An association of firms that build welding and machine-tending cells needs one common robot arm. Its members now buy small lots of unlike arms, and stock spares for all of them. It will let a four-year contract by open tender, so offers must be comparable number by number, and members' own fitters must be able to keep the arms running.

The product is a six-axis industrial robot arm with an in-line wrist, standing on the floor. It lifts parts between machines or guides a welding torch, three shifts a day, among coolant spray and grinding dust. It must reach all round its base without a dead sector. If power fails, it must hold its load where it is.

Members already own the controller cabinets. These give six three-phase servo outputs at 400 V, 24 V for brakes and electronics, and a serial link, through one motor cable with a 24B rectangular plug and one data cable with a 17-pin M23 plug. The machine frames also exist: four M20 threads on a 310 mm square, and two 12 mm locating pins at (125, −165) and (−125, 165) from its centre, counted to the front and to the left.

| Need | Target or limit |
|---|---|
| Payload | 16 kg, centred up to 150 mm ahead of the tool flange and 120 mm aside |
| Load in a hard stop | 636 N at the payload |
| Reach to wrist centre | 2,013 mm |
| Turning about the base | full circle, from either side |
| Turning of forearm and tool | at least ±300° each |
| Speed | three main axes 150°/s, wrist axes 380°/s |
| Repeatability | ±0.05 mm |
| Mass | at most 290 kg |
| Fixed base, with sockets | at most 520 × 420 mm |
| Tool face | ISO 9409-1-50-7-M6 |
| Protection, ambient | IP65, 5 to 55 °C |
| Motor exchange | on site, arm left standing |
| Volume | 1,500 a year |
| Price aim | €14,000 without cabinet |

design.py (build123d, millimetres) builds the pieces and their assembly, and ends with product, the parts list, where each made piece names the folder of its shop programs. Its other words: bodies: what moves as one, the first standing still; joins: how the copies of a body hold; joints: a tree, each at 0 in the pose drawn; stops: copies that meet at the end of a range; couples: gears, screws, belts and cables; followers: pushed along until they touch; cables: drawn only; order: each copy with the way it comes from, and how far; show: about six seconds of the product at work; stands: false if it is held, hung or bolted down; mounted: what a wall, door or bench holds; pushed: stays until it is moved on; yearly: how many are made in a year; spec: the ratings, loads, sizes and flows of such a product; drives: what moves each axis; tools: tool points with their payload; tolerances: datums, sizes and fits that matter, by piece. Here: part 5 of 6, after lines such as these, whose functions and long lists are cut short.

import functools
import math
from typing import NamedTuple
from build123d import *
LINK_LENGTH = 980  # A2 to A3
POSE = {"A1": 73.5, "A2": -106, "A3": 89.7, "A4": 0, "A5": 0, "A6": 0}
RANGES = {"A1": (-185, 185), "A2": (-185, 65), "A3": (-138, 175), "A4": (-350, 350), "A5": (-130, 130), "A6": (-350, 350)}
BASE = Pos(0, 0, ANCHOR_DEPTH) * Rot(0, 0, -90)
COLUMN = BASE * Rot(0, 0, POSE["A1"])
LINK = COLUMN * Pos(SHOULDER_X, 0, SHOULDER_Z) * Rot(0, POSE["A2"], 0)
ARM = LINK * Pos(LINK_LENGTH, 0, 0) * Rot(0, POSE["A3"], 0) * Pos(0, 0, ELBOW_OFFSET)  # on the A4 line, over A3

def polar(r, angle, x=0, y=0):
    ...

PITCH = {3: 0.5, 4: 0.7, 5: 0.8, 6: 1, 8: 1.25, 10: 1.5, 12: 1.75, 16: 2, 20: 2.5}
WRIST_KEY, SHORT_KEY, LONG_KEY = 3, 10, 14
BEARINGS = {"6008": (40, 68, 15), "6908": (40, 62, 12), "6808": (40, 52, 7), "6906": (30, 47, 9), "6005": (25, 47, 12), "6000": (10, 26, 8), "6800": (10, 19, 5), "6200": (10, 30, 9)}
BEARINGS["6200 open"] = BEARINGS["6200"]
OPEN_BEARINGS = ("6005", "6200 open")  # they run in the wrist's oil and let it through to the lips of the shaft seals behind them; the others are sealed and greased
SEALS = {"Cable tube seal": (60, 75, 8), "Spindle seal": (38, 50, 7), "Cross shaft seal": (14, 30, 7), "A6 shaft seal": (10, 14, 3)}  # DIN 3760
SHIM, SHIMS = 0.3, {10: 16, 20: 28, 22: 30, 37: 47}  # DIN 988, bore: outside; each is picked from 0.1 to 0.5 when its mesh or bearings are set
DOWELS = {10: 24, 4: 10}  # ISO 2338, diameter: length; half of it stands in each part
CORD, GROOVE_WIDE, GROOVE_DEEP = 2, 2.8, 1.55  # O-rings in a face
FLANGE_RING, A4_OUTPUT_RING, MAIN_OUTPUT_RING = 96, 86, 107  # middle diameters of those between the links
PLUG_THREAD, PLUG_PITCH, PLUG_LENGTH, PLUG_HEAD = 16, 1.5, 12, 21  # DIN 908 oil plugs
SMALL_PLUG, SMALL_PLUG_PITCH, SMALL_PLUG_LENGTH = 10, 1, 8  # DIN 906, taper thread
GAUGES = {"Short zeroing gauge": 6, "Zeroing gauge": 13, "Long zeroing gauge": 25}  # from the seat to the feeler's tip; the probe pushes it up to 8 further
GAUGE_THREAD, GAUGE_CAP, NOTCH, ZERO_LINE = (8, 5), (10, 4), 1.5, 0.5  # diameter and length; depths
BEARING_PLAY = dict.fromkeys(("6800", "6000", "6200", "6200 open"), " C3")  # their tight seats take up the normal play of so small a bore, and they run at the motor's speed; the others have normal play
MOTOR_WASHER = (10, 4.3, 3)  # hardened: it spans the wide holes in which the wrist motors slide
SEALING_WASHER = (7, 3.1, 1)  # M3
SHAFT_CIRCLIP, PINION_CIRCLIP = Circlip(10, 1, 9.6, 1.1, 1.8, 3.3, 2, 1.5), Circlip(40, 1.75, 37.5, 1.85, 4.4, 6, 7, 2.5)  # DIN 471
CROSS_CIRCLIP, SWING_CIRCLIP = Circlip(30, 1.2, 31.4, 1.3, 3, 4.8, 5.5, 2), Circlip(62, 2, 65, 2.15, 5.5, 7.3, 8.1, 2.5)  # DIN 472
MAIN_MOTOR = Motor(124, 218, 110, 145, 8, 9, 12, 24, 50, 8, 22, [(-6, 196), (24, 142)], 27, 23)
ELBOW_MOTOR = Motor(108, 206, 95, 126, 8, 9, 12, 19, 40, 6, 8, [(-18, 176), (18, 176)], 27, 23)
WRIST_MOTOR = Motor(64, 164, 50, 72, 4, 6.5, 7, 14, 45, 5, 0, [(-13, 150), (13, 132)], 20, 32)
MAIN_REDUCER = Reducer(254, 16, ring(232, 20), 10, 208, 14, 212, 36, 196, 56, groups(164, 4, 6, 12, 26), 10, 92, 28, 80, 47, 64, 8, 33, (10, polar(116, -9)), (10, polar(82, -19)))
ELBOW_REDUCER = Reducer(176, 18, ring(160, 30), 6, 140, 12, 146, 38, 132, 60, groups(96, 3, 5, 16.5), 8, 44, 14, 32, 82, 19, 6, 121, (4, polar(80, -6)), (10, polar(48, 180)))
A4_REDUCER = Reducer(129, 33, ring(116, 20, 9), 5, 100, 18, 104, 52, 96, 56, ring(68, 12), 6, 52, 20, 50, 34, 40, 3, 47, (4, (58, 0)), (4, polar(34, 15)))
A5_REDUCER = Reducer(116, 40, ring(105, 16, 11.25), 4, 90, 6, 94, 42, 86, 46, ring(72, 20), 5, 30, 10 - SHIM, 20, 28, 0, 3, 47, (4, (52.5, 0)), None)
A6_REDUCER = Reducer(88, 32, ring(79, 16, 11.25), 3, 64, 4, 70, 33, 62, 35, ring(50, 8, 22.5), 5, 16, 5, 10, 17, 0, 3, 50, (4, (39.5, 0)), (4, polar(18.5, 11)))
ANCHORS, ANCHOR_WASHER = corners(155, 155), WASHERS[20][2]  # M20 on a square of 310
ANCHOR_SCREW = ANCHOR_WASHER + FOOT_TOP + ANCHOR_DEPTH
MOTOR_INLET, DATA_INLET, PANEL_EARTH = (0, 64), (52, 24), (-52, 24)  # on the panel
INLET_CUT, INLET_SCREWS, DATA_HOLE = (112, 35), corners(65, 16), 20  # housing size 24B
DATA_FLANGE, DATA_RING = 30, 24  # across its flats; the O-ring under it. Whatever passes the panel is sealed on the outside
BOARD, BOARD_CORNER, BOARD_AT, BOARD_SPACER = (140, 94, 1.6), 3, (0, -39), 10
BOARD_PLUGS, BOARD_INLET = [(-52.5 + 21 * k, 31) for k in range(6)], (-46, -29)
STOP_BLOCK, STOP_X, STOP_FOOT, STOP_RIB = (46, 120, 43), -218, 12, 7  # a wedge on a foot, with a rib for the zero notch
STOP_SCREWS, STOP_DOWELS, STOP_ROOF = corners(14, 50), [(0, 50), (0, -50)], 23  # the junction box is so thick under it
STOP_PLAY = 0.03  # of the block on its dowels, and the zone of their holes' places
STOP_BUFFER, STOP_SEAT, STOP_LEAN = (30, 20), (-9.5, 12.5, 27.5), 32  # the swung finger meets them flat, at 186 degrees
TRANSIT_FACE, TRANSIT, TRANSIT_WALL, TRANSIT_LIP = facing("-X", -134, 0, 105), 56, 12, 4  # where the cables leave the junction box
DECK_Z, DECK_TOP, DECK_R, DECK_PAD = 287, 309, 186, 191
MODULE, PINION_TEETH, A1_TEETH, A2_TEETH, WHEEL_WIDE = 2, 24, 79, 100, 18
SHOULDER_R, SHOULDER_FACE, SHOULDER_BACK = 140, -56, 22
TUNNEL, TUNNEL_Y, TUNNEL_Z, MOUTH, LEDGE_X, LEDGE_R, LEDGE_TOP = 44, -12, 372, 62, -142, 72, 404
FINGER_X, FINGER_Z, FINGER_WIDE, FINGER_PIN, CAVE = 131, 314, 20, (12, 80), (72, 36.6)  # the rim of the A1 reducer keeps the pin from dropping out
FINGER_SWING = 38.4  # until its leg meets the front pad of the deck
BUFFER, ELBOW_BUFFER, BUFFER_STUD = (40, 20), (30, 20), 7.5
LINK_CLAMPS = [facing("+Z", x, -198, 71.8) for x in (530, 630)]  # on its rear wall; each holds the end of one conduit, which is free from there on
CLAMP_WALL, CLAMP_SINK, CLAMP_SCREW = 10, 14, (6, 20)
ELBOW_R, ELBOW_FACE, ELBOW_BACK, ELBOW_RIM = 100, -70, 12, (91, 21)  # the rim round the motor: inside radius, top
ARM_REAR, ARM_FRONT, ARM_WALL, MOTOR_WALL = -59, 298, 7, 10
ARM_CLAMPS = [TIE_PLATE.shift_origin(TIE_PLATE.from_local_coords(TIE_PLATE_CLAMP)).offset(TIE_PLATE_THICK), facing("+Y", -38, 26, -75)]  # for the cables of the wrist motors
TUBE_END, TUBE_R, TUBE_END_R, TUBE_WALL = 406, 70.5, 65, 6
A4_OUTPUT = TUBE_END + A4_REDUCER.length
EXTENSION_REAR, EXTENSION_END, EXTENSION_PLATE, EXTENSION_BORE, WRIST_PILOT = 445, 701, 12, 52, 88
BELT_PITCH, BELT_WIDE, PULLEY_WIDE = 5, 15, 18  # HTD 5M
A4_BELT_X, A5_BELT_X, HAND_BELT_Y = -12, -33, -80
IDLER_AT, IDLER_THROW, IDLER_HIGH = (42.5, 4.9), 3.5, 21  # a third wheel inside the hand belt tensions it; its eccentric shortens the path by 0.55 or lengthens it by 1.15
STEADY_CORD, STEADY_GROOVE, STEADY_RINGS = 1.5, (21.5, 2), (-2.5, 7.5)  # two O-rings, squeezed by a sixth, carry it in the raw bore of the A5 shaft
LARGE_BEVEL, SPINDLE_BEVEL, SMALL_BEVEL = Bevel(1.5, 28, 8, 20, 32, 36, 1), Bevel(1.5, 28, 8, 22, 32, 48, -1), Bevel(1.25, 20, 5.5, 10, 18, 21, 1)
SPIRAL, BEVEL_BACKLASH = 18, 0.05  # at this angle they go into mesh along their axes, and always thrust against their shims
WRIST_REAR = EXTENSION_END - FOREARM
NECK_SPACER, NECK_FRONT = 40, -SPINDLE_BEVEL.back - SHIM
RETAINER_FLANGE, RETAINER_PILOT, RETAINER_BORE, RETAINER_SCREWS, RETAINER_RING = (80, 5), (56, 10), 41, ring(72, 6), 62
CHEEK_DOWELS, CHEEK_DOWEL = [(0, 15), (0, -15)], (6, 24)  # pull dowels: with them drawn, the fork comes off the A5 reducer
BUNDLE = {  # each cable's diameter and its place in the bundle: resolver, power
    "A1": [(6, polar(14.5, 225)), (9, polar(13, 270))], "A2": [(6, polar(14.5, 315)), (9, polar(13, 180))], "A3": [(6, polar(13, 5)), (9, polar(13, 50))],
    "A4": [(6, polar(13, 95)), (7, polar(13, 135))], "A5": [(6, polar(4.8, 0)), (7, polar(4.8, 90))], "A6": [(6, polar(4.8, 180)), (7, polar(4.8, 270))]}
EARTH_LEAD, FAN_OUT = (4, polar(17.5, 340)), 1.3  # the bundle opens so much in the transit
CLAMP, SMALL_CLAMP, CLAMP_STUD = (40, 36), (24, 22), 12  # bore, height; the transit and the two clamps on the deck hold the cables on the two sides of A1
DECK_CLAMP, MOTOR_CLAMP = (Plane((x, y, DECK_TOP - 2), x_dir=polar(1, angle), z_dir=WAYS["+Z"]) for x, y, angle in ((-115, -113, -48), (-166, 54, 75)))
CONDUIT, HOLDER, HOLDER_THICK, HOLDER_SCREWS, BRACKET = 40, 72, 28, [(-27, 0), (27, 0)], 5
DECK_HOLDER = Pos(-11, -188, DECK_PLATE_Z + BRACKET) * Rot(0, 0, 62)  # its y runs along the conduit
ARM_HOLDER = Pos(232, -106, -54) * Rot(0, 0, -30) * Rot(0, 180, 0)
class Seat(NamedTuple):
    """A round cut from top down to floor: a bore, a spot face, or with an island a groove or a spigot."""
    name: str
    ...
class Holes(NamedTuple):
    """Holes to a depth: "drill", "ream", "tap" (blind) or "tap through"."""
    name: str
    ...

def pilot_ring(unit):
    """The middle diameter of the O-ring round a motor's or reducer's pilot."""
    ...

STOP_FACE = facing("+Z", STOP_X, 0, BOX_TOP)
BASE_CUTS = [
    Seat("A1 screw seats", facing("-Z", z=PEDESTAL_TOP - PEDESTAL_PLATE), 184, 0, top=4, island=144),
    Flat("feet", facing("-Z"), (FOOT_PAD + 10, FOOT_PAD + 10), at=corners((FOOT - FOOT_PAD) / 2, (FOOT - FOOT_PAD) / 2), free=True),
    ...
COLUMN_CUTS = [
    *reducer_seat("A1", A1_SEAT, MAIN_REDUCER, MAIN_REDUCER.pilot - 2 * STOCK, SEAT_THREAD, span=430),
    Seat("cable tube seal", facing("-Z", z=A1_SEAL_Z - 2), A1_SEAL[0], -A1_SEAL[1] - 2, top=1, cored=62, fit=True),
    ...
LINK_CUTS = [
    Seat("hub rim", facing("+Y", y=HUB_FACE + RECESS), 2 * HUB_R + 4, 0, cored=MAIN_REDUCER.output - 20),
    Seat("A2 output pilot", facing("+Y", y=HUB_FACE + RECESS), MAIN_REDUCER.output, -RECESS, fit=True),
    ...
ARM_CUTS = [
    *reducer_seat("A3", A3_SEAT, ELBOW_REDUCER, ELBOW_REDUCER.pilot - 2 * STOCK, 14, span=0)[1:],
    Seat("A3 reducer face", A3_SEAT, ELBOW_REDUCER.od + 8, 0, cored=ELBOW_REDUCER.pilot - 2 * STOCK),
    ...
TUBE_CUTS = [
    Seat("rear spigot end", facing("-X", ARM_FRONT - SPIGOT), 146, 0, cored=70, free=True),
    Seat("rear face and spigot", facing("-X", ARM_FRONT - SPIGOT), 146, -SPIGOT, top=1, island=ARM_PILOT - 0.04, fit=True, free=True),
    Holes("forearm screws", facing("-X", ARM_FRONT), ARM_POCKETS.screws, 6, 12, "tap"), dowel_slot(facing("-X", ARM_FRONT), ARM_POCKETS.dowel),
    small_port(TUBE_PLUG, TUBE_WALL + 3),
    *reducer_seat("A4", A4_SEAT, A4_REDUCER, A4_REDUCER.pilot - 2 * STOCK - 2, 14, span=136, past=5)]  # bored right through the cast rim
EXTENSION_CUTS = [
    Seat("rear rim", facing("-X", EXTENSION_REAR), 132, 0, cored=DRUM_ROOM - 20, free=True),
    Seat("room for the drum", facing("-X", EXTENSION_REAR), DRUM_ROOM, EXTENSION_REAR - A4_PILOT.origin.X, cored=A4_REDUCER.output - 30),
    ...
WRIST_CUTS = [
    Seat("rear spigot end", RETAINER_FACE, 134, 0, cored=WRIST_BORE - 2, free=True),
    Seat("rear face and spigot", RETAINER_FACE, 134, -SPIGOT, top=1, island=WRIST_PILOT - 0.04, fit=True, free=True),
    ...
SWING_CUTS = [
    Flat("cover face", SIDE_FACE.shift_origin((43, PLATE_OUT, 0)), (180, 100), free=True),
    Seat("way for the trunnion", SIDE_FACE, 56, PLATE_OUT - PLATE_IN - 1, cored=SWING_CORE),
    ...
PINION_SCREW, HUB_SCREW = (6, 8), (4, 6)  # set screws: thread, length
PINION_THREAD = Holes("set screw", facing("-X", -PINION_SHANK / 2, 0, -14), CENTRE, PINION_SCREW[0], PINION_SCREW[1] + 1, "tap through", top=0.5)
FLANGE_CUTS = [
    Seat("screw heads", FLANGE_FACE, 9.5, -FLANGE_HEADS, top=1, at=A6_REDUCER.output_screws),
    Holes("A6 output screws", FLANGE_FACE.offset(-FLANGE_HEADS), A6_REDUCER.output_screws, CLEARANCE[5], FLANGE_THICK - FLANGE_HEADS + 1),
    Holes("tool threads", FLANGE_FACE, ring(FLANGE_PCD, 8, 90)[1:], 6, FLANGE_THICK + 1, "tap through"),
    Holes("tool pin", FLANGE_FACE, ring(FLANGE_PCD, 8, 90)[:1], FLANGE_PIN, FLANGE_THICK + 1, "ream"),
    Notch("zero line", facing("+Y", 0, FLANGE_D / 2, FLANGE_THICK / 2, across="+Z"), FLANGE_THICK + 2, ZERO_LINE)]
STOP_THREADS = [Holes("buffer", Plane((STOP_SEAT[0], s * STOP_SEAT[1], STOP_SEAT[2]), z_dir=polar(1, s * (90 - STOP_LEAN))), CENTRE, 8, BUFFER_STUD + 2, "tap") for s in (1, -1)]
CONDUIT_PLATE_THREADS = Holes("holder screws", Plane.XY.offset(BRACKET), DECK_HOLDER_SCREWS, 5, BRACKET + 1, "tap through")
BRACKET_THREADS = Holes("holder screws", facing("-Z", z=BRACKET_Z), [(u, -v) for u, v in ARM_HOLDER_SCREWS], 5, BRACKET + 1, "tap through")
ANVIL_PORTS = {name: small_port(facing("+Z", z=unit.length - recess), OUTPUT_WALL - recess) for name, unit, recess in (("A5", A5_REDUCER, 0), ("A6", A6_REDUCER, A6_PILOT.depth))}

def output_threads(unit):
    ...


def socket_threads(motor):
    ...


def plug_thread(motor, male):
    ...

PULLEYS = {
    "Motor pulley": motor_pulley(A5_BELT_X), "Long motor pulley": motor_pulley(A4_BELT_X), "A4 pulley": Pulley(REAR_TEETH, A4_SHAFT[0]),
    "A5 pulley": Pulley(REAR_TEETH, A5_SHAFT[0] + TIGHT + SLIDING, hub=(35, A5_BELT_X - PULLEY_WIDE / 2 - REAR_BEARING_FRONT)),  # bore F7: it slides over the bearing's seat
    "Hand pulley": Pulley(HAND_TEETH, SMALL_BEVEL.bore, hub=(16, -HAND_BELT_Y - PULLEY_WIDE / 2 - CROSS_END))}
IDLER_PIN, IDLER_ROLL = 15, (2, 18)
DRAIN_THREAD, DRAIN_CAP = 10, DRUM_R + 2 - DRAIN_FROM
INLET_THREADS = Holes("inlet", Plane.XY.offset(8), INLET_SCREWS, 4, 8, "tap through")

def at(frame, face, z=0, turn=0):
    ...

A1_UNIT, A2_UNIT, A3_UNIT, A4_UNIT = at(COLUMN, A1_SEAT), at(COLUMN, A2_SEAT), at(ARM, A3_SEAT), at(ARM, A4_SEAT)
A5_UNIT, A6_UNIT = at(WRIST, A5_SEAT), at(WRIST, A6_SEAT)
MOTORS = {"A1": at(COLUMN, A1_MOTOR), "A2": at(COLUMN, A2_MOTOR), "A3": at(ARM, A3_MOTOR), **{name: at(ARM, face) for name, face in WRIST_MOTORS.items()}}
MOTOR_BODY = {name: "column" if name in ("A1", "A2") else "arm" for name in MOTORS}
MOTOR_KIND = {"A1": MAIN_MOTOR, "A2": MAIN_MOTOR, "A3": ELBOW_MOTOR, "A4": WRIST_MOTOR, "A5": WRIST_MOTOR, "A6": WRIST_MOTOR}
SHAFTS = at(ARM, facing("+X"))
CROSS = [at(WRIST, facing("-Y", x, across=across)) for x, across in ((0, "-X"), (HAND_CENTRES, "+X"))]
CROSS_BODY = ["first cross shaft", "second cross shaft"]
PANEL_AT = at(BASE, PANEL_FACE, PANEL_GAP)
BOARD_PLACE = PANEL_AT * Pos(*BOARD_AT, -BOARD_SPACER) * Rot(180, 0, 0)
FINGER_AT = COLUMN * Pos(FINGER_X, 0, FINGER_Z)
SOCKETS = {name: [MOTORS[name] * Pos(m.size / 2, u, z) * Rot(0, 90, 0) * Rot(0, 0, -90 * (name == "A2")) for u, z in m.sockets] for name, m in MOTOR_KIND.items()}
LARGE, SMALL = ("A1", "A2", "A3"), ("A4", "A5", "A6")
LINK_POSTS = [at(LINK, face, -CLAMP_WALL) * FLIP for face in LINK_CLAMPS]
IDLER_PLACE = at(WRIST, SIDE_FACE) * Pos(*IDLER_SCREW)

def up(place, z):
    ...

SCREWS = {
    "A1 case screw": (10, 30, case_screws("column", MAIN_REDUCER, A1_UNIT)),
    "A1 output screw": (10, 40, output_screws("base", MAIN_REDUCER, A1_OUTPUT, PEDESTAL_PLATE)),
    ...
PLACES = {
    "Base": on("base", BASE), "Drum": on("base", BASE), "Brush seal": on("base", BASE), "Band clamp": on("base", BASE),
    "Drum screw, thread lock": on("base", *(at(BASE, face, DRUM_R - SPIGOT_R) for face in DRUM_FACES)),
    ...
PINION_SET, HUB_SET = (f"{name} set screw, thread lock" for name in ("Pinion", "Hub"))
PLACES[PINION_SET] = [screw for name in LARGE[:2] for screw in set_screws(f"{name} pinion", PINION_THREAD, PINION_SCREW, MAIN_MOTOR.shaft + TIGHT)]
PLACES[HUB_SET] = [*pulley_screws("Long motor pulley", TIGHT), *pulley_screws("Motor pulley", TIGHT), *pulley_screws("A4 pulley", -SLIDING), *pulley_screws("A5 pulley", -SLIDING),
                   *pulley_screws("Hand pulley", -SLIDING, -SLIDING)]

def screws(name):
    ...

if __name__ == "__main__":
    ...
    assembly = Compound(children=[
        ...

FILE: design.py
        *screws("Forearm screw"),  # Forearm screw
        *screws("A4 case screw"),  # A4 case screw
        *screws("A4 output screw"),  # A4 output screw
        *screws("Wrist screw"),  # Wrist screw
        *screws("A5 case screw"),  # A5 case screw
        *screws("A5 output screw"),  # A5 output screw
        *screws("A6 case screw"),  # A6 case screw
        *screws("Flange screw"),  # Flange screw
        *screws("Cover screw"),  # Cover screw
        *screws("Retainer screw"),  # Retainer screw
        *screws("Idler screw, thread lock"),  # Idler screw, thread lock
        *screws("Motor screw"),  # Motor screw
        *screws("Wrist motor screw"),  # Wrist motor screw
        *screws("Stop block screw"),  # Stop block screw
        *screws("Panel screw, thread lock"),  # Panel screw, thread lock
        *screws("Inlet screw, thread lock"),  # Inlet screw, thread lock
        *screws("Spacer screw, thread lock"),  # Spacer screw, thread lock
        *screws("Board screw, thread lock"),  # Board screw, thread lock
        *screws("Conduit plate screw, thread lock"),  # Conduit plate screw, thread lock
        *screws("Holder screw"),  # Holder screw
        *screws("Bracket screw, thread lock"),  # Bracket screw, thread lock
        *screws("Earth screw"),  # Earth screw
        *screws("Panel earth screw"),  # Panel earth screw
        *screws("Arm earth screw"),  # Arm earth screw
    ])


# ---- The product
def copies(name, *numbers):
    return [f"{name}-{k}" for k in numbers or range(1, len(PLACES[name]) + 1)]


def way(place, x=0, y=0, z=1):
    return (place * Pos(x, y, z)).position - place.position


def made(name, material, finish, *features):
    threads = [t for cuts in features for cut in cuts if isinstance(cut, Holes) and "tap" in cut.kind for t in cut.threads()]
    return {name: {"folder": name.lower().replace(" ", "_"), "material": material, "finish": finish, **({"threads": threads} if threads else {})}}


def bought(name, what, finish, material="steel", grams=None, **more):
    return {name: {"bought": what, "finish": finish, "material": material, **({"grams": grams} if grams else {}), **more}}


def thread(male, d, pitch, z0, z1):
    return {"male": male, "d": d, "pitch": pitch, "from": [0, 0, z0], "to": [0, 0, z1]}


def reducer(name, what, unit, grams, *ports):
    return {**bought(f"{name} reducer case", what, ORANGE, "alloy steel", grams[0]), **bought(f"{name} reducer input", what, "bright steel", "alloy steel", grams[2]),
            **bought(f"{name} reducer output", what, ORANGE, "alloy steel", grams[1], threads=[t for holes in (output_threads(unit), *ports) for t in holes.threads()])}


def servo(name, what, motor, grams):
    return {**bought(f"{name} motor stator", what, "#2c2d31 paint", "aluminium", grams[0], threads=socket_threads(motor).threads()), **bought(f"{name} motor rotor", what, "bright steel", "steel", grams[1]),
            **bought(f"{name} motor brake", what, "blackened steel", "steel", grams[2]), **bought(f"{name} motor resolver", what, "copper", "steel", grams[3])}


def connectors(size, series, motor):
    foot = thread(True, socket_threads(motor).d, 1.5, 0, -7)
    return {**bought(f"{size} angle socket", f"{series} keyed angle socket, 630 V, turnable, sealed IP67 with O-rings", "#2c2d31 paint", "zinc", 3 * motor.plug, threads=[foot, plug_thread(motor, True)]),
            **bought(f"{size} motor plug", f"{series} keyed circular plug, 630 V, sealed IP67, with coupling nut and cable gland", "nickel", "brass", 4 * motor.plug, threads=[plug_thread(motor, False)])}


def pulley(name, size):
    what = f"timing pulley HTD 5M, {size.teeth} teeth, {BELT_WIDE} mm belt, bore {size.bore:g} with keyway, " + ("two flanges" if size.flanged else "no flanges")
    return bought(name, what, "bright steel", threads=size.thread().threads())


def bevel(name, gear):
    return bought(name, f"ground spiral mitre gear, {'right' if gear.hand > 0 else 'left'} hand {SPIRAL} deg, case-hardened, module {gear.module}, {gear.teeth} teeth, bore {gear.bore} with keyway", "bright steel", "alloy steel")


def circlip(name, what, size):
    return bought(f"{name} circlip", f"{what} {size.d} x {size.thick}, groove {size.groove} x {size.slot}", "blackened steel", "spring steel", flexible=True)


def bearing(number):
    bore, od, wide = BEARINGS[number]
    kind = f"open ball bearing {number.split()[0]}" if number in OPEN_BEARINGS else f"sealed ball bearing {number}-2RS"
    what = f"{kind}{BEARING_PLAY.get(number, '')}, {bore} x {od} x {wide}"
    return {**bought(f"Bearing {number} inner ring", what, "bright steel", "bearing steel"), **bought(f"Bearing {number} outer ring", what, "bright steel", "bearing steel")}


ORANGE, BLACK = "#f2660f paint", "#17171a paint"
IRON, ALLOY, GEAR_STEEL = "ductile iron", "aluminium A356", "case-hardening steel 16MnCr5"
WRIST_SERVO = "AC servo motor 0.75 kW, 400 V, 1.6 N m, peak 5.5 N m, 6000 rpm, with resolver, thermal protector and 24 V brake 2 N m"
EARTH_SEAL = "bonded seal M6, 6.7 x 11 x 1, nitrile, 400 bar"
BRUSH_RING = "brush ring seal with band clamp, 364 x 24"
TENSIONER = f"toothed tension pulley HTD 5M, 20 teeth, 16 wide, with sealed ball bearings on an eccentric bush, throw {IDLER_THROW}, for M4"
UNPAINTED = ("Retainer", "Panel earth", "Motor", "Wrist motor", "Flange", "Stop block", "Panel", "Inlet", "Spacer", "Board", "Conduit plate", "Holder", "Bracket", "Earth", "Arm earth", "Idler", "A1 case", "A1 output", "A4 output")
O_RINGS = {"Flange O-ring": FLANGE_RING, "Main output O-ring": MAIN_OUTPUT_RING, "Inlet O-ring": DATA_RING, "Retainer O-ring": RETAINER_RING, "A4 output O-ring": A4_OUTPUT_RING, **{f"{name} O-ring": pilot_ring(unit) for name, unit in (
    ("Main reducer", MAIN_REDUCER), ("A3 reducer", ELBOW_REDUCER), ("A4 reducer", A4_REDUCER), ("A5 reducer", A5_REDUCER), ("A6 reducer", A6_REDUCER),
    ("Main motor", MAIN_MOTOR), ("Elbow motor", ELBOW_MOTOR), ("Wrist motor", WRIST_MOTOR))}}
PIECES = {
    **made("Base", IRON, BLACK, BASE_CUTS), **made("Column", IRON, ORANGE, COLUMN_CUTS), **made("Link arm", ALLOY, ORANGE, LINK_CUTS), **made("Arm housing", ALLOY, ORANGE, ARM_CUTS),
    **made("Forearm tube", ALLOY, ORANGE, TUBE_CUTS), **made("Forearm extension", ALLOY, ORANGE, EXTENSION_CUTS), **made("Wrist body", ALLOY, ORANGE, WRIST_CUTS),
    **made("Swing housing", ALLOY, ORANGE, SWING_CUTS), **made("Wrist cover", ALLOY, ORANGE), **made("Tool flange", "alloy steel 42CrMo4", "nickel", FLANGE_CUTS),
    **made("A1 wheel", GEAR_STEEL, "bright steel"), **made("A2 wheel", GEAR_STEEL, "bright steel"), **made("A1 pinion", GEAR_STEEL, "bright steel", [PINION_THREAD]), **made("A2 pinion", GEAR_STEEL, "bright steel", [PINION_THREAD]),
    **made("A4 shaft", "steel C45", "bright steel"), **made("A5 shaft", "steel C45", "bright steel"), **made("A6 shaft", "alloy steel 42CrMo4", "bright steel"),
    **made("A5 spindle", "alloy steel 42CrMo4", "bright steel"), **made("A6 coupling", "alloy steel 42CrMo4", "bright steel"), **made("Bearing ring", "steel C45", "bright steel"),
    **made("Steady bush", "steel C45", "bright steel"), **made("Washer ring", "structural steel S355", ORANGE),
    **made("Cross shaft", "alloy steel 42CrMo4", "bright steel"), **made("Trunnion", "steel C45", "bright steel"), **made("Cable tube", "steel C45", "bright steel"),
    **made("Bearing retainer", "aluminium 6061-T6", "aluminium"), **made("Belt cover", "steel DC01", ORANGE), **made("Belt gasket", "foam", "black rubber"),
    **made("Stop finger", "alloy steel 42CrMo4", BLACK), **made("Stop block", "steel C45", "blackened steel", STOP_THREADS),
    **made("Drum", "steel DC01", BLACK), **made("Connector panel", "steel DC01", BLACK), **made("Tie plate", "steel DC01", "zinc steel"),
    **made("Conduit plate", "mild steel S235", "zinc steel", [CONDUIT_PLATE_THREADS]), **made("Conduit bracket", "mild steel S235", "zinc steel", [BRACKET_THREADS]),
    **made("Panel gasket", "foam", "black rubber"), **made("Cover gasket", "rubber NBR", "black rubber"), **made("Resolver board", "FR4", "green"),
    **reducer("Main", "hollow cycloidal reducer 33:1, 1600 N m, with angular-contact main bearings for 4000 N m and shaft seals", MAIN_REDUCER, (7500, 10500, 2200)),
    **reducer("A3", "cycloidal reducer 121:1, 640 N m, with angular-contact main bearings for 1700 N m and shaft seal", ELBOW_REDUCER, (2900, 4900, 900)),

    **reducer("A4", "hollow cycloidal reducer 47:1, 140 N m, sealed, with two angular-contact roller bearings for 900 N m, cross-drilled input hub and zero notch", A4_REDUCER, (2100, 1800, 360)),
    **reducer("A5", "cycloidal reducer 47:1, 120 N m, sealed, with crossed roller bearing for 500 N m and zero notch", A5_REDUCER, (1300, 1300, 200), ANVIL_PORTS["A5"]),
    **reducer("A6", "cycloidal reducer 50:1, 85 N m, sealed, with crossed roller bearing for 380 N m and zero line", A6_REDUCER, (650, 550, 50), ANVIL_PORTS["A6"]),
    **servo("Main", "AC servo motor 3.8 kW, 400 V, 13 N m, peak 36 N m, 4500 rpm, with resolver, thermal protector and 24 V brake 20 N m", MAIN_MOTOR, (8200, 3000, 1400, 300)),
    **servo("Elbow", "AC servo motor 2 kW, 400 V, 6.5 N m, peak 18 N m, 4500 rpm, with resolver, thermal protector and 24 V brake 10 N m", ELBOW_MOTOR, (5200, 1900, 900, 250)),
    **servo("Wrist", WRIST_SERVO, WRIST_MOTOR, (1590, 600, 250, 35)),
    **connectors("Large", "M23", MAIN_MOTOR), **connectors("Small", "M17", WRIST_MOTOR),
    **{name: {"bought": f"ORING {d - CORD}x{CORD}", "finish": "black rubber", "material": "rubber FKM"} for name, d in O_RINGS.items()},
    **{name: piece for number in BEARINGS for name, piece in bearing(number).items()},
    **{name: pulley(name, size)[name] for name, size in PULLEYS.items()},
    **bought("Idler bush", TENSIONER, "bright steel"), **bought("Idler roller", TENSIONER, "bright steel"), **bought("Spacer ring", "spacer sleeve 25.1 x 30 x 40", "bright steel"),
    **{f"Shim {bore}": {"bought": f"shim ring DIN 988 {bore} x {od} x {SHIM}", "finish": "bright steel", "material": "steel"} for bore, od in SHIMS.items()},
    **circlip("Shaft", "shaft circlip DIN 471", SHAFT_CIRCLIP), **circlip("Pinion", "shaft circlip DIN 471", PINION_CIRCLIP),
    **circlip("Cross", "bore circlip DIN 472", CROSS_CIRCLIP), **circlip("Swing", "bore circlip DIN 472", SWING_CIRCLIP),
    **bought("Rear belt", "timing belt HTD 5M, 15 wide, 295 long", "black rubber", "rubber", 17, flexible=True),
    **bought("Hand belt", "timing belt HTD 5M, 15 wide, 260 long", "black rubber", "rubber", 15, flexible=True),
    **bevel("Spindle bevel", SPINDLE_BEVEL), **bevel("Large bevel", LARGE_BEVEL), **bevel("Small bevel", SMALL_BEVEL), **bevel("Small bevel, left", SMALL_BEVEL._replace(hand=-1)),
    **bought("Key", f"parallel key DIN6885 A 3 x 3 x {SHORT_KEY}", "bright steel"), **bought("Long key", f"parallel key DIN6885 A 3 x 3 x {LONG_KEY}", "bright steel"),
    **{name: {"bought": "radial shaft seal {} x {} x {}".format(*size), "finish": "black rubber", "material": "rubber FKM"} for name, size in SEALS.items()},
    **bought("Needle bearing", "drawn cup needle roller bearing HK1010, 10 x 14 x 10", "bright steel", "bearing steel"),
    "Finger O-ring": {"bought": f"ORING {FINGER_PIN[0]}x{CORD}", "finish": "black rubber", "material": "rubber FKM"},
    "Steady O-ring": {"bought": f"ORING {STEADY_GROOVE[0] - 0.5:g}x{STEADY_CORD}", "finish": "black rubber", "material": "rubber FKM"},
    **{name: bought(name, f"polyurethane buffer {d} x {high} with M8 stud", finish, "TPU", d, threads=[thread(True, 8, PITCH[8], 0, -BUFFER_STUD)])[name]
       for name, (d, high), finish in (("Stop buffer", STOP_BUFFER, "black plastic"), ("Buffer", BUFFER, "#e8600f plastic"), ("Elbow buffer", ELBOW_BUFFER, "#e8600f plastic"))},
    **bought("Brush seal", BRUSH_RING, "black rubber", "rubber"), **bought("Band clamp", BRUSH_RING, BLACK),
    **bought("Conduit holder", "holder for corrugated conduit NW 36", "black plastic", "PA6", 90),
    **bought("Oil plug", "screw plug DIN908 M16x1.5 with sealing ring, hexagon socket 8", ORANGE, threads=[thread(True, PLUG_THREAD, PLUG_PITCH, 0, -PLUG_LENGTH)]),
    **bought("Small plug", "taper screw plug DIN906 M10x1", ORANGE, threads=[thread(True, SMALL_PLUG, SMALL_PLUG_PITCH, 0, -SMALL_PLUG_LENGTH)]),
    **bought("Drain tube", "oil drain tube M10x1 taper, 82 long, with sealing cap", "blackened steel", threads=[thread(True, SMALL_PLUG, SMALL_PLUG_PITCH, 0, -DRAIN_THREAD)]),
    **{name: bought(name, f"gauge cartridge M8 with sprung feeler {reach} long and cap", "nickel", threads=[thread(True, 8, PITCH[8], 0, -GAUGE_THREAD[1])])[name] for name, reach in GAUGES.items()},
    **bought("Motor cable inlet", "modular rectangular bulkhead connector size 24B, keyed, sealed IP65 with its flange gasket, 690 V: 6 contacts of 40 A, 12 of 16 A, 12 of 10 A for the brakes, and earth", "grey paint", "aluminium", 450, threads=INLET_THREADS.threads()),
    **bought("Data cable inlet", "M23 panel socket, keyed, sealed IP67, 17 pins, 24 V", "nickel", "brass", 60, threads=[thread(True, DATA_HOLE, 1.5, 0, -12)]),
    **bought("Bonded seal ring", EARTH_SEAL, "zinc steel"), **bought("Bonded seal lip", EARTH_SEAL, "black rubber", "rubber NBR"),
    **bought("Sealing washer", "polyamide sealing washer M3, {1} x {0} x {2}".format(*SEALING_WASHER), "black plastic", "PA6"),
    **bought("Inlet nut", "lock nut M20x1.5", "nickel", "brass", threads=[thread(False, DATA_HOLE, 1.5, 0, -4)]),
    **bought("Board spacer", "hexagon standoff M3 x 10, tapped through", "brass", "brass", threads=[thread(False, 3, PITCH[3], 0, BOARD_SPACER)]),
    **bought("Earth lug", "ring terminal M6, 6 mm2", "tin", "copper"), **bought("Lock washer", "spring lock washer M6, DIN 127 B, 6.1 x 11.8 x 1.6", "zinc steel", "spring steel"),
    **bought("Cable grommet", "split cable grommet for a tube of 54", "black rubber", "rubber NBR"), **bought("Cable transit", "split cable transit with strain relief, IP65, for a bore of 56", "black rubber", "rubber NBR"),
    **{name: bought(name, f"rubber-lined cable clamp {bore} on a post with M8 stud", "blackened steel", grams=2 * bore, threads=[thread(True, 8, PITCH[8], 0, -CLAMP_STUD)])[name]
       for name, (bore, _) in (("Cable clamp", CLAMP), ("Small cable clamp", SMALL_CLAMP))},
    **bought("Link clamp", f"rubber-lined conduit clamp {CLAMP[0]} on a post tapped M6", "blackened steel", grams=75, threads=[thread(False, 6, PITCH[6], 0, CLAMP_STUD)]),
    "Link clamp screw, thread lock": {"bought": "ISO10642 M{}x{}".format(*CLAMP_SCREW), "finish": ORANGE},
    **{name: {"bought": f"ISO4026 M{m}x{length}"} for name, (m, length) in ((PINION_SET, PINION_SCREW), (HUB_SET, HUB_SCREW))},
    **{name: bought(name, "hardened pull dowel {} m6 x {}, ISO 8735".format(*size), finish, "bearing steel")[name] for name, size, finish in (("Finger pin", FINGER_PIN, "bright steel"), ("Cheek dowel", CHEEK_DOWEL, ORANGE))},
    **bought("Motor washer", "hardened washer {} x {} x {}".format(*MOTOR_WASHER), "blackened steel"),
    **{f"{name} washer": {"bought": f"ISO7089 M{m}", "finish": "zinc steel"} for name, m in (("Anchor", 20), ("Panel", 5), ("Cover", 6), ("Small", 4))},
    "Dowel": {"bought": f"ISO2338 10x{DOWELS[10]}", "finish": "blackened steel"}, "Small dowel": {"bought": f"ISO2338 4x{DOWELS[4]}"},
    **bought("Spring pin", "slotted spring pin ISO 8752, 4 x 8", "blackened steel", "spring steel"), "Earth nut": {"bought": "ISO4032 M6", "finish": "zinc steel"},
    "Belt cover screw, thread lock": {"bought": "ISO7380 M4x10", "finish": ORANGE},
    "Drum screw, thread lock": {"bought": "ISO7380 M6x10", "finish": "zinc steel"},
    "Anchor screw": {"bought": f"ISO4762 M20x{ANCHOR_SCREW}", "finish": "zinc steel"},
    **{name: {"bought": f"ISO4762 M{m}x{length}", "finish": "zinc steel" if name.split(" screw")[0] in UNPAINTED else ORANGE} for name, (m, length, _) in SCREWS.items()}}

BODIES = {"base": []}
for piece, places in PLACES.items():
    for number, (body, _) in enumerate(places, 1):
        BODIES.setdefault(body, []).append(f"{piece}-{number}")


def hinge(name, parent, body, place, axis=(0, 0, 1), **more):
    limits = {"range": [end - POSE[name] for end in RANGES[name]]} if name in RANGES else {}
    return {"name": name, "type": "hinge", "on": parent, "moves": body, "at": place.position, "axis": way(place, *axis), **limits, **more}


JOINTS = [
    hinge("A1", "base", "column", up(COLUMN, DECK_Z - 20)), hinge("A2", "column", "link", LINK * Pos(0, SHOULDER_FACE - 20), (0, 1, 0)),
    hinge("A3", "link", "arm", LINK * Pos(LINK_LENGTH, ELBOW_FACE - 20), (0, 1, 0)), hinge("A4", "arm", "forearm", up(A4_UNIT, 20)),
    hinge("A5", "forearm", "hand", up(A5_UNIT, 20)), hinge("A6", "hand", "flange", up(A6_UNIT, 20)),
    hinge("stop finger", "column", "stop finger", FINGER_AT, range=[-FINGER_SWING, FINGER_SWING]),
    hinge("A1 wheel", "column", "A1 wheel", A1_UNIT), hinge("A2 wheel", "column", "A2 wheel", A2_UNIT),
    *(hinge(f"{name} rotor", "forearm" if name == "A6" else MOTOR_BODY[name], f"{name} rotor", place) for name, place in MOTORS.items()),
    hinge("A4 shaft", "arm", "A4 shaft", SHAFTS), hinge("A5 shaft", "forearm", "A5 shaft", SHAFTS), hinge("A5 input", "forearm", "A5 input", A5_UNIT),
    hinge(CROSS_BODY[0], "forearm", CROSS_BODY[0], up(CROSS[0], 45)), hinge(CROSS_BODY[1], "hand", CROSS_BODY[1], up(CROSS[1], 45)), hinge("A6 input", "hand", "A6 input", A6_UNIT),
    hinge("idler", "hand", "idler", up(PLACES["Idler roller"][0][1], sum(IDLER_ROLL) / 2))]


def through_unit(follows, drive, name, ratio, k=1):
    return {"follows": follows, "drive": drive, "ratio": ratio, "between": [f"{name} reducer input-{k}", f"{name} reducer output-{k}"], "unit": True}


# The in-line wrist couples its axes, and the controller undoes that: a turn of A4 turns the A5 motor 1.6 times and the A6 motor once, and a turn of A5 turns the A6 motor once.
COUPLES = [
    through_unit("A1 wheel", "A1", "Main", MAIN_REDUCER.ratio), through_unit("A2 wheel", "A2", "Main", MAIN_REDUCER.ratio, 2),
    {"follows": "A1 rotor", "drive": "A1 wheel", "ratio": A1_TEETH / PINION_TEETH, "between": ["A1 pinion-1", "A1 wheel-1"]},
    {"follows": "A2 rotor", "drive": "A2 wheel", "ratio": A2_TEETH / PINION_TEETH, "between": ["A2 pinion-1", "A2 wheel-1"]},
    through_unit("A3 rotor", "A3", "A3", ELBOW_REDUCER.ratio), through_unit("A4 shaft", "A4", "A4", -A4_REDUCER.ratio),
    {"follows": "A4 rotor", "drive": "A4 shaft", "between": ["Long motor pulley-1", "A4 pulley-1"], "belt": "Rear belt-1"},
    through_unit("A5 input", "A5", "A5", -A5_REDUCER.ratio),
    {"follows": "A5 shaft", "drive": "A5 input", "ratio": 1, "between": ["Spindle bevel-1", "Large bevel-1"]},
    {"follows": "A5 rotor", "drive": "A5 shaft", "between": ["Motor pulley-1", "A5 pulley-1"], "belt": "Rear belt-2"},
    through_unit("A6 input", "A6", "A6", -A6_REDUCER.ratio),
    {"follows": CROSS_BODY[1], "drive": "A6 input", "ratio": -1, "between": ["Small bevel-2", "Small bevel, left-2"]},
    {"follows": CROSS_BODY[0], "drive": CROSS_BODY[1], "between": ["Hand pulley-1", "Hand pulley-2"], "belt": "Hand belt-1"},
    {"follows": "A6 rotor", "drive": CROSS_BODY[0], "ratio": -1, "between": ["Small bevel, left-1", "Small bevel-1"]},
    {"follows": "idler", "drive": CROSS_BODY[1], "between": ["Idler roller-1", "Hand pulley-2"], "belt": "Hand belt-1"}]

MOTOR_COPIES = {"A1": ("Main", 1), "A2": ("Main", 2), "A3": ("Elbow", 1), "A4": ("Wrist", 1), "A5": ("Wrist", 2), "A6": ("Wrist", 3)}


def motor_unit(name):
    kind, k = MOTOR_COPIES[name]
    return [f"{kind} motor stator-{k}", f"{kind} motor rotor-{k}", f"{kind} motor brake-{k}", f"{kind} motor resolver-{k}"]


DRIVES = [{"joint": name, "by": motor_unit(name)[:2], "rated": rated, "peak": peak, "speed": speed, "brake": True, **more} for name, rated, peak, speed, more in (
    ("A1", 1150, 3000, 200, {}), ("A2", 1500, 3800, 175, {}), ("A3", 630, 1600, 190, {}),
    ("A4", 95, 300, 430, {}), ("A5", 90, 280, 430, {"with": "A4"}), ("A6", 58, 190, 630, {"with": "A4"}))]  # the A6 motor turns with A5 as well

DOWEL_SEATS = {"Dowel": ("Base", "Base", "Base", "Column", "Column", "Link arm", "Link arm"), "Cheek dowel": ("Swing housing", "Swing housing"),
               "Small dowel": ("Arm housing", "Arm housing", "Forearm tube", "Forearm extension", "Forearm extension", "Wrist body", "Swing housing", "Tool flange")}
# No fitting force goes through a motor's or reducer's bearings: the pinions are shrunk on at 110 C; the motors' pulleys and the coupling at 150 C;
# the A1 and A2 wheels, the A4 shaft and the bevels on the wrist reducers are pressed home over an anvil, which reaches the reducer's input through its output
PRESSED = [
    ("Cable tube-1", "Base-1"), ("Finger pin-1", "Column-1"), ("Cable tube seal-1", "Column-1"), ("Trunnion-1", "Wrist body-1"),
    *((f"{name}-{k}", f"{seat}-1") for name, seats in DOWEL_SEATS.items() for k, seat in enumerate(seats, 1)),
    ("A1 wheel-1", "Main reducer input-1"), ("A2 wheel-1", "Main reducer input-2"), ("Cable grommet-1", "Cable tube-1"), ("Cable transit-1", "Base-1"),
    ("A1 pinion-1", "Main motor rotor-1"), ("A2 pinion-1", "Main motor rotor-2"), ("Long motor pulley-1", "Wrist motor rotor-1"), ("Motor pulley-1", "Wrist motor rotor-2"), ("A6 coupling-1", "Wrist motor rotor-3"),
    *((copy, "A4 reducer input-1") for copy in ("A4 shaft-1", *copies("Spring pin", 3, 4))),
    *((copy, "A5 spindle-1") for copy in ("A5 shaft-1", "Spindle bevel-1", "Needle bearing-1", "A6 shaft seal-1", *copies("Spring pin", 1, 2))),
    ("Large bevel-1", "A5 reducer input-1"), *((copy, "A5 shaft-1") for copy in copies("Steady O-ring")), ("Spindle seal-1", "Bearing retainer-1"), ("Cross shaft seal-1", "Trunnion-1"), ("Cross shaft seal-2", "Swing housing-1"),
    ("Small bevel, left-1", "A6 shaft-1"), ("Small bevel-1", "Cross shaft-1"), ("Small bevel-2", "Cross shaft-2"), ("Small bevel, left-2", "A6 reducer input-1"),
    *((f"Bearing {number} {side} ring-{k}", seat) for number, seats in {  # None: a sliding fit
        "6008": [("A1 pinion-1", None)], "6808": [("A4 shaft-1", None)], "6906": [("A5 shaft-1", None)], "6005": 2 * [("A5 spindle-1", None)], "6000": [("A6 shaft-1", None)], "6800": [("A6 shaft-1", "Steady bush-1")],
        "6908": [("Trunnion-1", "Swing housing-1")], **dict.fromkeys(("6200 open", "6200"), [("Cross shaft-1", None), ("Cross shaft-2", None)])}.items()
      for k, pair in enumerate(seats, 1) for side, seat in zip(("inner", "outer"), pair) if seat)]


def held_close(cuts, position=0.06):
    """The fits of a casting, each with its place against the others."""
    return {"general": "ISO 2768-mK", "features": [{"at": cut.face.from_local_coords((*p, min(cut.floor + 10, (cut.floor + cut.mouth) / 2))), "d": cut.d, "size": "H7" if cut.d <= 100 or cut.d > 180 else "H8", "position": position}
                                                   for cut in cuts if isinstance(cut, Seat) and cut.fit and not cut.island for p in cut.at]}


TOLERANCES = {**{name: held_close(cuts) for name, cuts in (("Base", BASE_CUTS), ("Arm housing", ARM_CUTS), ("Forearm tube", TUBE_CUTS),
                                                           ("Forearm extension", EXTENSION_CUTS), ("Wrist body", WRIST_CUTS), ("Swing housing", SWING_CUTS))},
              "Link arm": held_close(LINK_CUTS, 0.15), "Column": held_close(COLUMN_CUTS)}  # the column's bores set the spur gears' play
TOLERANCES["Stop block"] = {"general": "ISO 2768-mK", "features": [{"at": (*p, STOP_FOOT / 2), "d": 10 + STOP_PLAY, "size": "H7", "position": STOP_PLAY} for p in STOP_DOWELS]}
TOLERANCES["Base"]["features"] += [{"at": STOP_FACE.from_local_coords((*p, -4)), "d": 10, "size": "H7", "position": STOP_PLAY} for p in STOP_DOWELS]
FACE_PLACE = 0.1  # the faces between the two ends of the A4 and A5 shafts
for name, faces in (("Arm housing", [(ARM_REAR, 0, 38), (ARM_FRONT, 0, 55)]), ("Forearm tube", [(ARM_FRONT, 0, 55), (TUBE_END, 0, 62)]),
                    ("Forearm extension", [(A4_OUTPUT, 0, 44), (EXTENSION_END, 0, 55)]), ("Wrist body", [(WRIST_REAR, 0, 55), (NECK_FRONT, 0, 23)])):
    TOLERANCES[name]["features"] += [{"at": face, "place": FACE_PLACE / 2} for face in faces]


def put(names, place=None, travel=60, axis=(0, 0, 1)):
    return {"put": [names] if isinstance(names, str) else names, **({"from": way(place, *axis), "travel": travel} if place else {})}


def fit(name, *numbers, travel=None, axis=(0, 0, 1)):
    """A step for copies that come in along their own axis."""
    return put(copies(name, *numbers), PLACES[name][numbers[0] - 1 if numbers else 0][1], travel or (SCREWS[name][1] + 2 if name in SCREWS else 30), axis)


def group(name, steps, place, travel, axis=(0, 0, 1)):
    return [{"group": name, "steps": steps}, put("@" + name, place, travel, axis)]


def rings(number, k=1):
    return [f"Bearing {number} {side} ring-{k}" for side in ("inner", "outer")]


def unit_of(name, k=1):
    return [f"{name} reducer {part}-{k}" for part in ("case", "output", "input")]


DOWN, SIDE = (0, 0, -1), (1, 0, 0)


def key(k, name="Key"):
    return fit(name, k, travel=4, axis=SIDE)


def pocket_screws(name):
    """They are laid into their pockets from the side, and then screwed in."""
    side = lambda k: math.copysign(1, (ARM.inverse() * PLACES[name][k][1]).position.Y)
    return [{"put": [copy for k, copy in enumerate(copies(name)) if side(k) == s], "path": [way(ARM, -SCREWS[name][1] - 0.5, 0, 0), way(ARM, 0, 70 * s, 0)]} for s in (1, -1)]


def main_drive(name, k, place):
    return [fit("Dowel", 3 + k, travel=14), *group(f"{name} gear", [put(unit_of("Main", k)), put(f"{name} wheel-1", place, 25, DOWN), put(f"Main reducer O-ring-{k}", place, 50, DOWN)], place, 70), fit(f"{name} case screw"), fit("Main output O-ring", k, travel=5)]


def motor_steps(name, steps, travel):
    k = list(MOTORS).index(name) % 3
    size, screw = ("Large", "Motor screw") if name in LARGE else ("Small", "Wrist motor screw")
    wiring = [step for n in (2 * k + 1, 2 * k + 2) for step in (fit(f"{size} angle socket", n, travel=10), fit(f"{size} motor plug", n, travel=10, axis=SIDE))]
    seal = put("{} motor O-ring-{}".format(*MOTOR_COPIES[name]), MOTORS[name], 55, DOWN)
    own = range(4 * k + 1, 4 * k + 5)
    return [*group(f"{name} motor", [put(motor_unit(name)), seal, *steps, *wiring], MOTORS[name], travel), *[fit("Motor washer", *own, travel=16)] * (name in SMALL), fit(screw, *own)]


def cross_shaft(k):
    place = CROSS[k - 1]
    return [put(f"Cross shaft-{k}"), put(rings("6200 open", k), place, 25, DOWN), fit("Cross shaft seal", k, travel=60), put(rings("6200", k), place, 35),
            fit("Shim 10", k + 1, travel=15, axis=DOWN), key(2 + k), put(f"Small bevel-{k}", place, 15, DOWN), key(3 + k, "Long key")]


def looped(belt):
    """The endless belt is threaded round its pulley while it is slack, and while one side of that pulley is still free."""
    return {"put": [belt], "in_place": "threaded"}


def through_hatch(names, back=0):
    return {"put": names, "path": [way(ARM, -back, 0, 0), way(ARM, 0, 0, 90)][not back:]}


def link_clamp(k):
    """It is shut round its conduit on the bench, and drawn in with it from the lower pocket until it stands under its screw."""
    return [{"put": [f"Link clamp-{k}"], "path": [way(LINK, 0, 0, -6), way(LINK, 40 - LINK_CLAMPS[k - 1].origin.X, 0, 0), way(LINK, 0, -80, 0)]}, fit("Link clamp screw, thread lock", k)]


def anchoring(name):
    """They come in sideways under the column, and then go down."""
    return [{"put": [copy], "path": [way(BASE, 0, 0, ANCHOR_SCREW + 5), way(BASE, *p, 0)]} for copy, p in zip(copies(name), ANCHORS)]


def reducer_steps(name, place, steps, travel):
    pin = fit("Small dowel", {"A3": 1, "A4": 3, "A5": 6, "A6": 7}[name], travel=7)
    return [pin, *group(f"{name} gear", [put(unit_of(name)), put(f"{name} reducer O-ring-1", place, 90, DOWN), *steps], place, travel), fit(f"{name} case screw")]


A6_SHAFT_STEPS = [put("A6 shaft-1"), fit("Shaft circlip", 3, travel=140), put(rings("6000"), SHAFTS, 140), fit("Shaft circlip", 4, travel=130),
                  fit("Shaft circlip", 2, travel=370, axis=DOWN), put(rings("6800"), SHAFTS, 365, DOWN), fit("Shaft circlip", 1, travel=365, axis=DOWN),
                  *group("steady", [put("Steady bush-1"), {"put": copies("Steady O-ring"), "in_place": "opened"}], SHAFTS, 375, DOWN)]
SPINDLE_STEPS = [put("A5 spindle-1"), put("A6 shaft seal-1", SHAFTS, 15), put("Needle bearing-1", SHAFTS, 12), *group("A6 shaft", A6_SHAFT_STEPS, SHAFTS, 175, DOWN),
                 put("A5 shaft-1", SHAFTS, 720, DOWN), fit("Spring pin", 1, travel=10), fit("Spring pin", 2, travel=10), key(3, "Long key"),
                 *group("retainer", [put("Bearing retainer-1"), put("Spindle seal-1", SHAFTS, 10, DOWN), put("Retainer O-ring-1", SHAFTS, 55)], SHAFTS, 165), fit("Shim 37", travel=105),
                 put(rings("6005", 2), SHAFTS, 105), fit("Spacer ring", travel=95), put(rings("6005", 1), SHAFTS, 55), fit("Shim 22", 1, travel=42), key(1), fit("Shaft circlip", 5, travel=15), fit("Shim 10", 1, travel=15), key(2),
                 put("Spindle bevel-1", SHAFTS, 42), put("Small bevel, left-1", SHAFTS, 15)]

WRIST_STEPS = [  # the meshes are tried through the open seats of the reducers, before these go on
    put("Wrist body-1"), fit("Oil plug", 6), *group("spindle", SPINDLE_STEPS, SHAFTS, 160, DOWN), fit("Retainer screw"),
    *reducer_steps("A5", A5_UNIT, [fit("Shim 20", travel=20, axis=DOWN), key(5), put("Large bevel-1", A5_UNIT, 20, DOWN), fit("Small plug", 3, travel=15)], 40),
    put("Swing housing-1", SHAFTS, 130), fit("Cheek dowel", axis=DOWN), fit("Zeroing gauge", 2), fit("Small plug", 2, travel=40), fit("A5 output screw"), put("Trunnion-1", CROSS[0], 60), put(rings("6908"), CROSS[0], 25), fit("Swing circlip"),
    *group(CROSS_BODY[0], cross_shaft(1), CROSS[0], 70), *group(CROSS_BODY[1], cross_shaft(2), CROSS[1], 70), fit("Shim 22", 2, 3), fit("Cross circlip"),
    *group("hand belt", [put(copies("Hand pulley")), looped("Hand belt-1")], CROSS[0], 30), fit(HUB_SET, 5, travel=12), fit(HUB_SET, 6, travel=12),
    put(["Idler bush-1", "Idler roller-1"], IDLER_PLACE, 25), fit("Idler screw, thread lock"), fit("Cover gasket"), fit("Cover washer"), fit("Wrist cover"), fit("Cover screw"),
    *reducer_steps("A6", A6_UNIT, [fit("Shim 10", 4, travel=15, axis=DOWN), key(6), put("Small bevel, left-2", A6_UNIT, 15, DOWN), fit("Small plug", 4, travel=15)], 25),
    *group("flange", [put("Tool flange-1"), fit("Small dowel", 8, travel=7, axis=DOWN)], A6_UNIT, 30), fit("Flange screw")]


ORDER = [  # on a stand, as the A1 output screws go in from below; the robot is anchored last
    put("Base-1"), fit("Dowel", 1, 2, travel=14), fit("Dowel", 3, travel=14, axis=DOWN), fit("Cable tube"), fit("Cable grommet"), fit("Cable transit", travel=125), fit("Earth lug", 4), fit("Lock washer", 4), fit("Earth screw", 3),
    put("Drum-1", BASE, 270), *(fit("Drum screw, thread lock", k, travel=12) for k in (1, 2, 3)), fit("Drain tube", travel=85),
    put(["Brush seal-1", "Band clamp-1"], BASE, 30), fit("Stop block"), fit("Stop block screw"), fit("Stop buffer", 1), fit("Stop buffer", 2), fit("Panel gasket"), fit("Panel washer"),
    *group("panel", [put("Connector panel-1"), fit("Motor cable inlet"), fit("Inlet screw, thread lock"), fit("Inlet O-ring"), fit("Data cable inlet"), fit("Inlet nut", axis=DOWN), fit("Board spacer", axis=DOWN),
                     put(["Bonded seal ring-1", "Bonded seal lip-1"], PANEL_AT, 10), fit("Panel earth screw"), fit("Earth lug", 5, travel=12), fit("Lock washer", 5, travel=12), fit("Earth nut", travel=12),
                     fit("Sealing washer"), fit("Spacer screw, thread lock"), fit("Resolver board"), fit("Board screw, thread lock")], PANEL_AT, 40), fit("Panel screw, thread lock"),
    *group("turret", [put("Column-1"), *group("finger", [put("Stop finger-1"), *(fit("Finger O-ring", k, travel=5) for k in (1, 2))], FINGER_AT, 100, SIDE),
                      fit("Finger pin", travel=85, axis=DOWN), fit("Cable tube seal", travel=65, axis=DOWN), *main_drive("A1", 1, A1_UNIT)], COLUMN, 130), fit("A1 output screw"),
    *main_drive("A2", 2, A2_UNIT), *(fit("Oil plug", k) for k in (1, 2, 3, 4)), fit("Zeroing gauge", 1), fit("Earth lug", 1, 2), fit("Lock washer", 1, 2), fit("Earth screw", 1, 2),
    *motor_steps("A2", [put("A2 pinion-1", MOTORS["A2"], 45, DOWN), fit(PINION_SET, 2)], 80),
    *motor_steps("A1", [*group("A1 pinion", [put("A1 pinion-1"), put(rings("6008"), COLUMN, 100), fit("Pinion circlip", travel=85)], MOTORS["A1"], 45, DOWN), fit(PINION_SET, 1)], 150),
    fit("Cable clamp", 1, travel=15), fit("Small cable clamp", 1, travel=15), fit("Conduit plate", travel=10), fit("Conduit plate screw, thread lock"), fit("Conduit holder", 1, travel=10), fit("Holder screw", 1, 2),
    *group("link", [put("Link arm-1"), *(fit(name, k, travel=10) for name in ("Buffer", "Elbow buffer") for k in (1, 2)), fit("Long zeroing gauge", 1), fit("Dowel", 6, 7, travel=14, axis=DOWN),
                    *link_clamp(2), *link_clamp(1), *({"put": [f"Earth lug-{k}"], "path": [way(LINK, 0, -10, 0), way(LINK, slide, 0, 0), way(LINK, 0, -90, 0)]} for k, slide in ((6, -20), (7, 20))),
                    fit("Lock washer", 6, 7, travel=100), fit("Earth screw", 4, 5)], A2_UNIT, 60), fit("A2 output screw"),
    *group("elbow", [put("Arm housing-1"), *reducer_steps("A3", A3_UNIT, [], 100), fit("Oil plug", 5), fit("Long zeroing gauge", 2),
                     fit("Tie plate"), fit("Bracket screw, thread lock", 3, 4), fit("Earth lug", 3), fit("Lock washer", 3), fit("Arm earth screw"), fit("Small cable clamp", 2, 3, travel=14)],
           A3_UNIT, 40, DOWN), fit("Washer ring", travel=90), fit("A3 output screw"),
    *motor_steps("A3", [], 50),
    fit("Flange O-ring", 1, travel=5), fit("Small dowel", 2, travel=7), put("Forearm tube-1", SHAFTS, 10), *pocket_screws("Forearm screw"), fit("Small plug", 1, travel=10),
    *reducer_steps("A4", A4_UNIT, [*group("A4 shaft", [put("A4 shaft-1"), put(rings("6808"), SHAFTS, 30, DOWN), key(1, "Long key"), key(2, "Long key")], SHAFTS, 60, DOWN),
                                   fit("Spring pin", 3, travel=10), fit("Spring pin", 4, travel=10)], 440),
    fit("A4 output O-ring", travel=5), *group("extension", [put("Forearm extension-1"), fit("Small dowel", 4, travel=25, axis=DOWN), fit("Small dowel", 5, travel=7)], SHAFTS, 20),
    fit("A4 output screw", travel=250), fit("Short zeroing gauge", travel=10),
    put("Conduit bracket-1", A3_UNIT, 60), fit("Bracket screw, thread lock", 1, 2), fit("Conduit holder", 2, travel=10), fit("Holder screw", 3, 4),
    # The driven pulleys go in through the hatch with their set screws backed off; these are tightened through it, with the slack belt pushed aside
    {"group": "A4 pulley", "steps": [put("A4 pulley-1"), fit(HUB_SET, 3, travel=14)]}, through_hatch(["@A4 pulley"], A4_BELT_X - A5_BELT_X), looped("Rear belt-1"),
    {"group": "A5 pulley", "steps": [put("A5 pulley-1"), fit(HUB_SET, 4, travel=18)]}, through_hatch(["@A5 pulley"]), looped("Rear belt-2"),
    fit("Flange O-ring", 2, travel=5), *group("wrist", WRIST_STEPS, SHAFTS, 770), *pocket_screws("Wrist screw"),
    # The 6906 goes on warm through the A6 motor's seat, flush with the shaft's end; the A5 pulley is pushed back against it and locked
    put(rings("6906"), SHAFTS, 20, DOWN), put("Bearing ring-1", SHAFTS, 20, DOWN),
    *motor_steps("A4", [put("Long motor pulley-1", MOTORS["A4"], 45, DOWN), fit(HUB_SET, 1)], 60),
    *motor_steps("A5", [put("Motor pulley-1", MOTORS["A5"], 45, DOWN), fit(HUB_SET, 2)], 50),
    *motor_steps("A6", [put("A6 coupling-1", MOTORS["A6"], 45, DOWN)], 85),
    fit("Belt gasket"), fit("Small washer"), fit("Belt cover"), fit("Belt cover screw, thread lock"), *anchoring("Anchor washer"), *anchoring("Anchor screw")]

# Supply, all from the controller's cabinet, which is left out:
#   motor cable inlet: six three-phase drive outputs of 400 V (A1 and A2 9 A, peak 25 A; A3 4.5 A, peak 13 A; A4 to A6 1.6 A, peak 5.5 A), 24 V 4 A for the brakes, and earth
#   data cable inlet: 24 V 0.3 A and the serial link for the resolver board
# Each motor has a power cable from the motor cable inlet (phases, earth, brake pair) and a screened cable of four twisted pairs from the resolver board (rotor, sine, cosine, winding sensor).
# The stop buttons, contactors and drives are in the cabinet and its pendant: a stop takes the torque off and lets the brakes close.
FRAMES = {"base": BASE, "column": COLUMN, "link": LINK, "arm": ARM}


def station(body, point, heading):
    return [body, (FRAMES[body] * Pos(*point)).position, way(FRAMES[body], *heading).normalized()]


def mouth(body, place, point, heading):
    return [body, (place * Pos(*point)).position, way(place, *heading)]


def beside(route, u, v, side):
    """The route moved aside by u and v, which are carried along it without twist."""
    out = []
    for body, point, heading in route:
        side = (side - heading * side.dot(heading)).normalized()
        out.append([body, point + side * u + heading.cross(side) * v, heading])
    return out


IN_TRANSIT = [mouth("base", at(BASE, TRANSIT_FACE), (0, 0, z), DOWN) for z in (TRANSIT_LIP + 2, -TRANSIT_WALL - 2)]
LOOP = [  # a turn inside the pedestal, which winds and unwinds with A1
    station("base", (-62, 28, 100), (0.75, 0.66, -0.1)), station("base", (12, 68, 88), (1, 0, -0.12)), station("base", (78, 2, 80), (0, -1, 0)), station("base", (20, -62, 90), (-1, 0, 0.3)),
    station("base", (-22, -34, 128), (-0.1, 0.7, 0.7)), station("base", (-1, 0, 200), (0.05, 0, 1))]
RISER = [station("column", (0, 0, 326), (0, 0, 1)), station("column", (-14, -3, 359), (-1, -0.22, 1)), station("column", (-48, -10, TUNNEL_Z + 1), (-1, -0.15, 0))]
TO_MOTORS = [station("column", (-108, TUNNEL_Y, TUNNEL_Z), (-1, 0, 0))]
IN_CLAMP = {"A1": [(0, 7.2), (4.6, 0)], "A2": [(0, -7.2), (-4.6, 0)], "earth": [(-6.5, 7), (-6.5, -7)]}  # each cable's place in the small clamp


def past_clamp(spot):
    """From the tunnel's mouth through the clamp on the deck."""
    return beside([station("column", (-160, 14, 356), (-0.1, 1, -0.55)), mouth("column", at(COLUMN, MOTOR_CLAMP), (0, 0, SMALL_CLAMP[1]), SIDE)], *spot, way(COLUMN))


TO_CONDUIT = [station("column", (-94, TUNNEL_Y, TUNNEL_Z), (-1, 0, 0)), station("column", (-137, -56, 366), (0, -1, -0.3)), mouth("column", at(COLUMN, DECK_CLAMP), (0, 0, CLAMP[1]), SIDE)]
# Each conduit slides in and out of the link's mouth as its axis turns, and bows inside the link. Its bends keep 120 from A2 -150 to 40 and from A3 -85 to 120;
# at the ends of the ranges the pockets and holders leave it 90 and 63, which is seven diameters of the thickest cable in it
SHOULDER_LOOP = [
    station("column", (-82, -145, 348), (1, -0.75, 0.2)), mouth("column", COLUMN * DECK_HOLDER, (0, 20, HOLDER / 2), (0, -1, 0)), mouth("column", COLUMN * DECK_HOLDER, (0, -20, HOLDER / 2), (0, -1, 0)),
    station("column", (83, -228, 384), (0.82, -0.21, 0.53)), station("link", (-28, -227, 12), (0.85, 0.18, -0.49)), station("link", (94, -193, -8), (1, 0.25, 0.1)), station("link", (270, -184, 22), (1, -0.03, 0.1)),
    mouth("link", LINK_POSTS[0], (-12, 0, CLAMP[1]), SIDE), mouth("link", LINK_POSTS[0], (12, 0, CLAMP[1]), SIDE)]
ELBOW_LOOP = [
    mouth("link", LINK_POSTS[1], (-12, 0, CLAMP[1]), SIDE), mouth("link", LINK_POSTS[1], (12, 0, CLAMP[1]), SIDE), station("link", (750, -194, 24), (1, 0.05, 0.05)), station("link", (865, -193, 35), (1, -0.12, -0.03)),
    station("link", (995, -227, -21), (0.68, -0.07, -0.73)), station("arm", (137, -201, -83), (0.9, 0.43, 0.06)),
    mouth("arm", ARM * ARM_HOLDER, (0, -20, HOLDER / 2), (0, 1, 0)), mouth("arm", ARM * ARM_HOLDER, (0, 20, HOLDER / 2), (0, 1, 0))]
CONDUIT_ROUTE = SHOULDER_LOOP + ELBOW_LOOP
UNDER_ARM = [station("arm", (246, -30, -92), (-0.25, 1, 0)), station("arm", (205, 34, -84), (-1, 0.7, 0.2))]
ALONG_ARM = [mouth("arm", at(ARM, face), (x, 0, SMALL_CLAMP[1]), (-1, 0, 0)) for face in ARM_CLAMPS for x in (10, -10)]
IN_ARM_CLAMP = {"A4": (120, 180), "A5": (0, 60), "A6": (240, 300)}  # each cable's angle in those two clamps
SERVICE_LOOPS = [  # resolver, power: with these in the junction box, the panel comes 150 off it
    [station("base", (-180, -63, 159), (-0.1, -0.5, -1)), station("base", (-203, -58, 59), (0.4, 1, -0.5)), station("base", (-189, -15, 69), (0.5, 0.8, 1))],
    [station("base", (-168, 60, 99), (-0.1, 0.7, 1)), station("base", (-199, 46, 200), (-0.3, -1, 0.2)), station("base", (-204, 5, 181), (0.1, -0.6, -1))]]
LEFT = way(BASE, 0, 1, 0)


def from_box(spot, trunk):
    """A cable's way from the junction box up through A1, and on along the trunk."""
    return [*beside(IN_TRANSIT, *(FAN_OUT * v for v in spot), LEFT), *beside(LOOP, *spot, LEFT), *beside(RISER + trunk, *spot, LEFT)]


def motor_cable(name, k):
    (d, spot), n, motor = BUNDLE[name][k], list(MOTORS).index(name), MOTOR_KIND[name]
    start = mouth("base", PANEL_AT, (MOTOR_INLET[0] + 16 * n - 40, MOTOR_INLET[1], -16), DOWN) if k else mouth("base", BOARD_PLACE, (*BOARD_PLUGS[n], BOARD[2]), (0, 0, 1))
    end = mouth(MOTOR_BODY[name], SOCKETS[name][k], (3.7 * motor.plug, 0, motor.rise), (-1, 0, 0))
    trunk = TO_MOTORS if name in LARGE[:2] else TO_CONDUIT + CONDUIT_ROUTE + (UNDER_ARM if name in SMALL else [])
    branch = {"A1": [((-128 - 6 * k, 112, 346), (0.5, 0.6, 0.6))], "A2": [((-100, 156 - 14 * k, 326), (1, 1, 0))],
              "A3": [((241 + 9 * k, -36, -110), (-0.35, 1, -0.65)), ((186, 28, -180 + 12 * k), (-1, 0.8, -0.3)), ((110, 52, -140 - 30 * k), (-1, 0.5, 0))]}.get(name, [])
    clamped = past_clamp(IN_CLAMP[name][k]) if name in IN_CLAMP else []
    tied = beside(RISER + trunk + ALONG_ARM, *polar(8, IN_ARM_CLAMP[name][k]), LEFT)[-len(ALONG_ARM):] if name in SMALL else []
    slack = beside(SERVICE_LOOPS[k], *polar(d if k else 6.5, 60 * n), way(BASE, 1, 0, 0))
    return {"d": d, "finish": "black rubber", "through": [start, *slack, *from_box(spot, trunk), *clamped, *tied, *(station(MOTOR_BODY[name], *s) for s in branch), end]}


def earth_lead(*route):
    return {"d": EARTH_LEAD[0], "finish": "#a8c820 plastic", "through": list(route)}


def at_lug(k, heading=-1):
    return mouth(*PLACES["Earth lug"][k], (0, 19, 3), (0, heading, 0))


def earth_contact(side):
    return mouth("base", PANEL_AT, (MOTOR_INLET[0] + 50 * side, MOTOR_INLET[1] - 12, -16), DOWN)
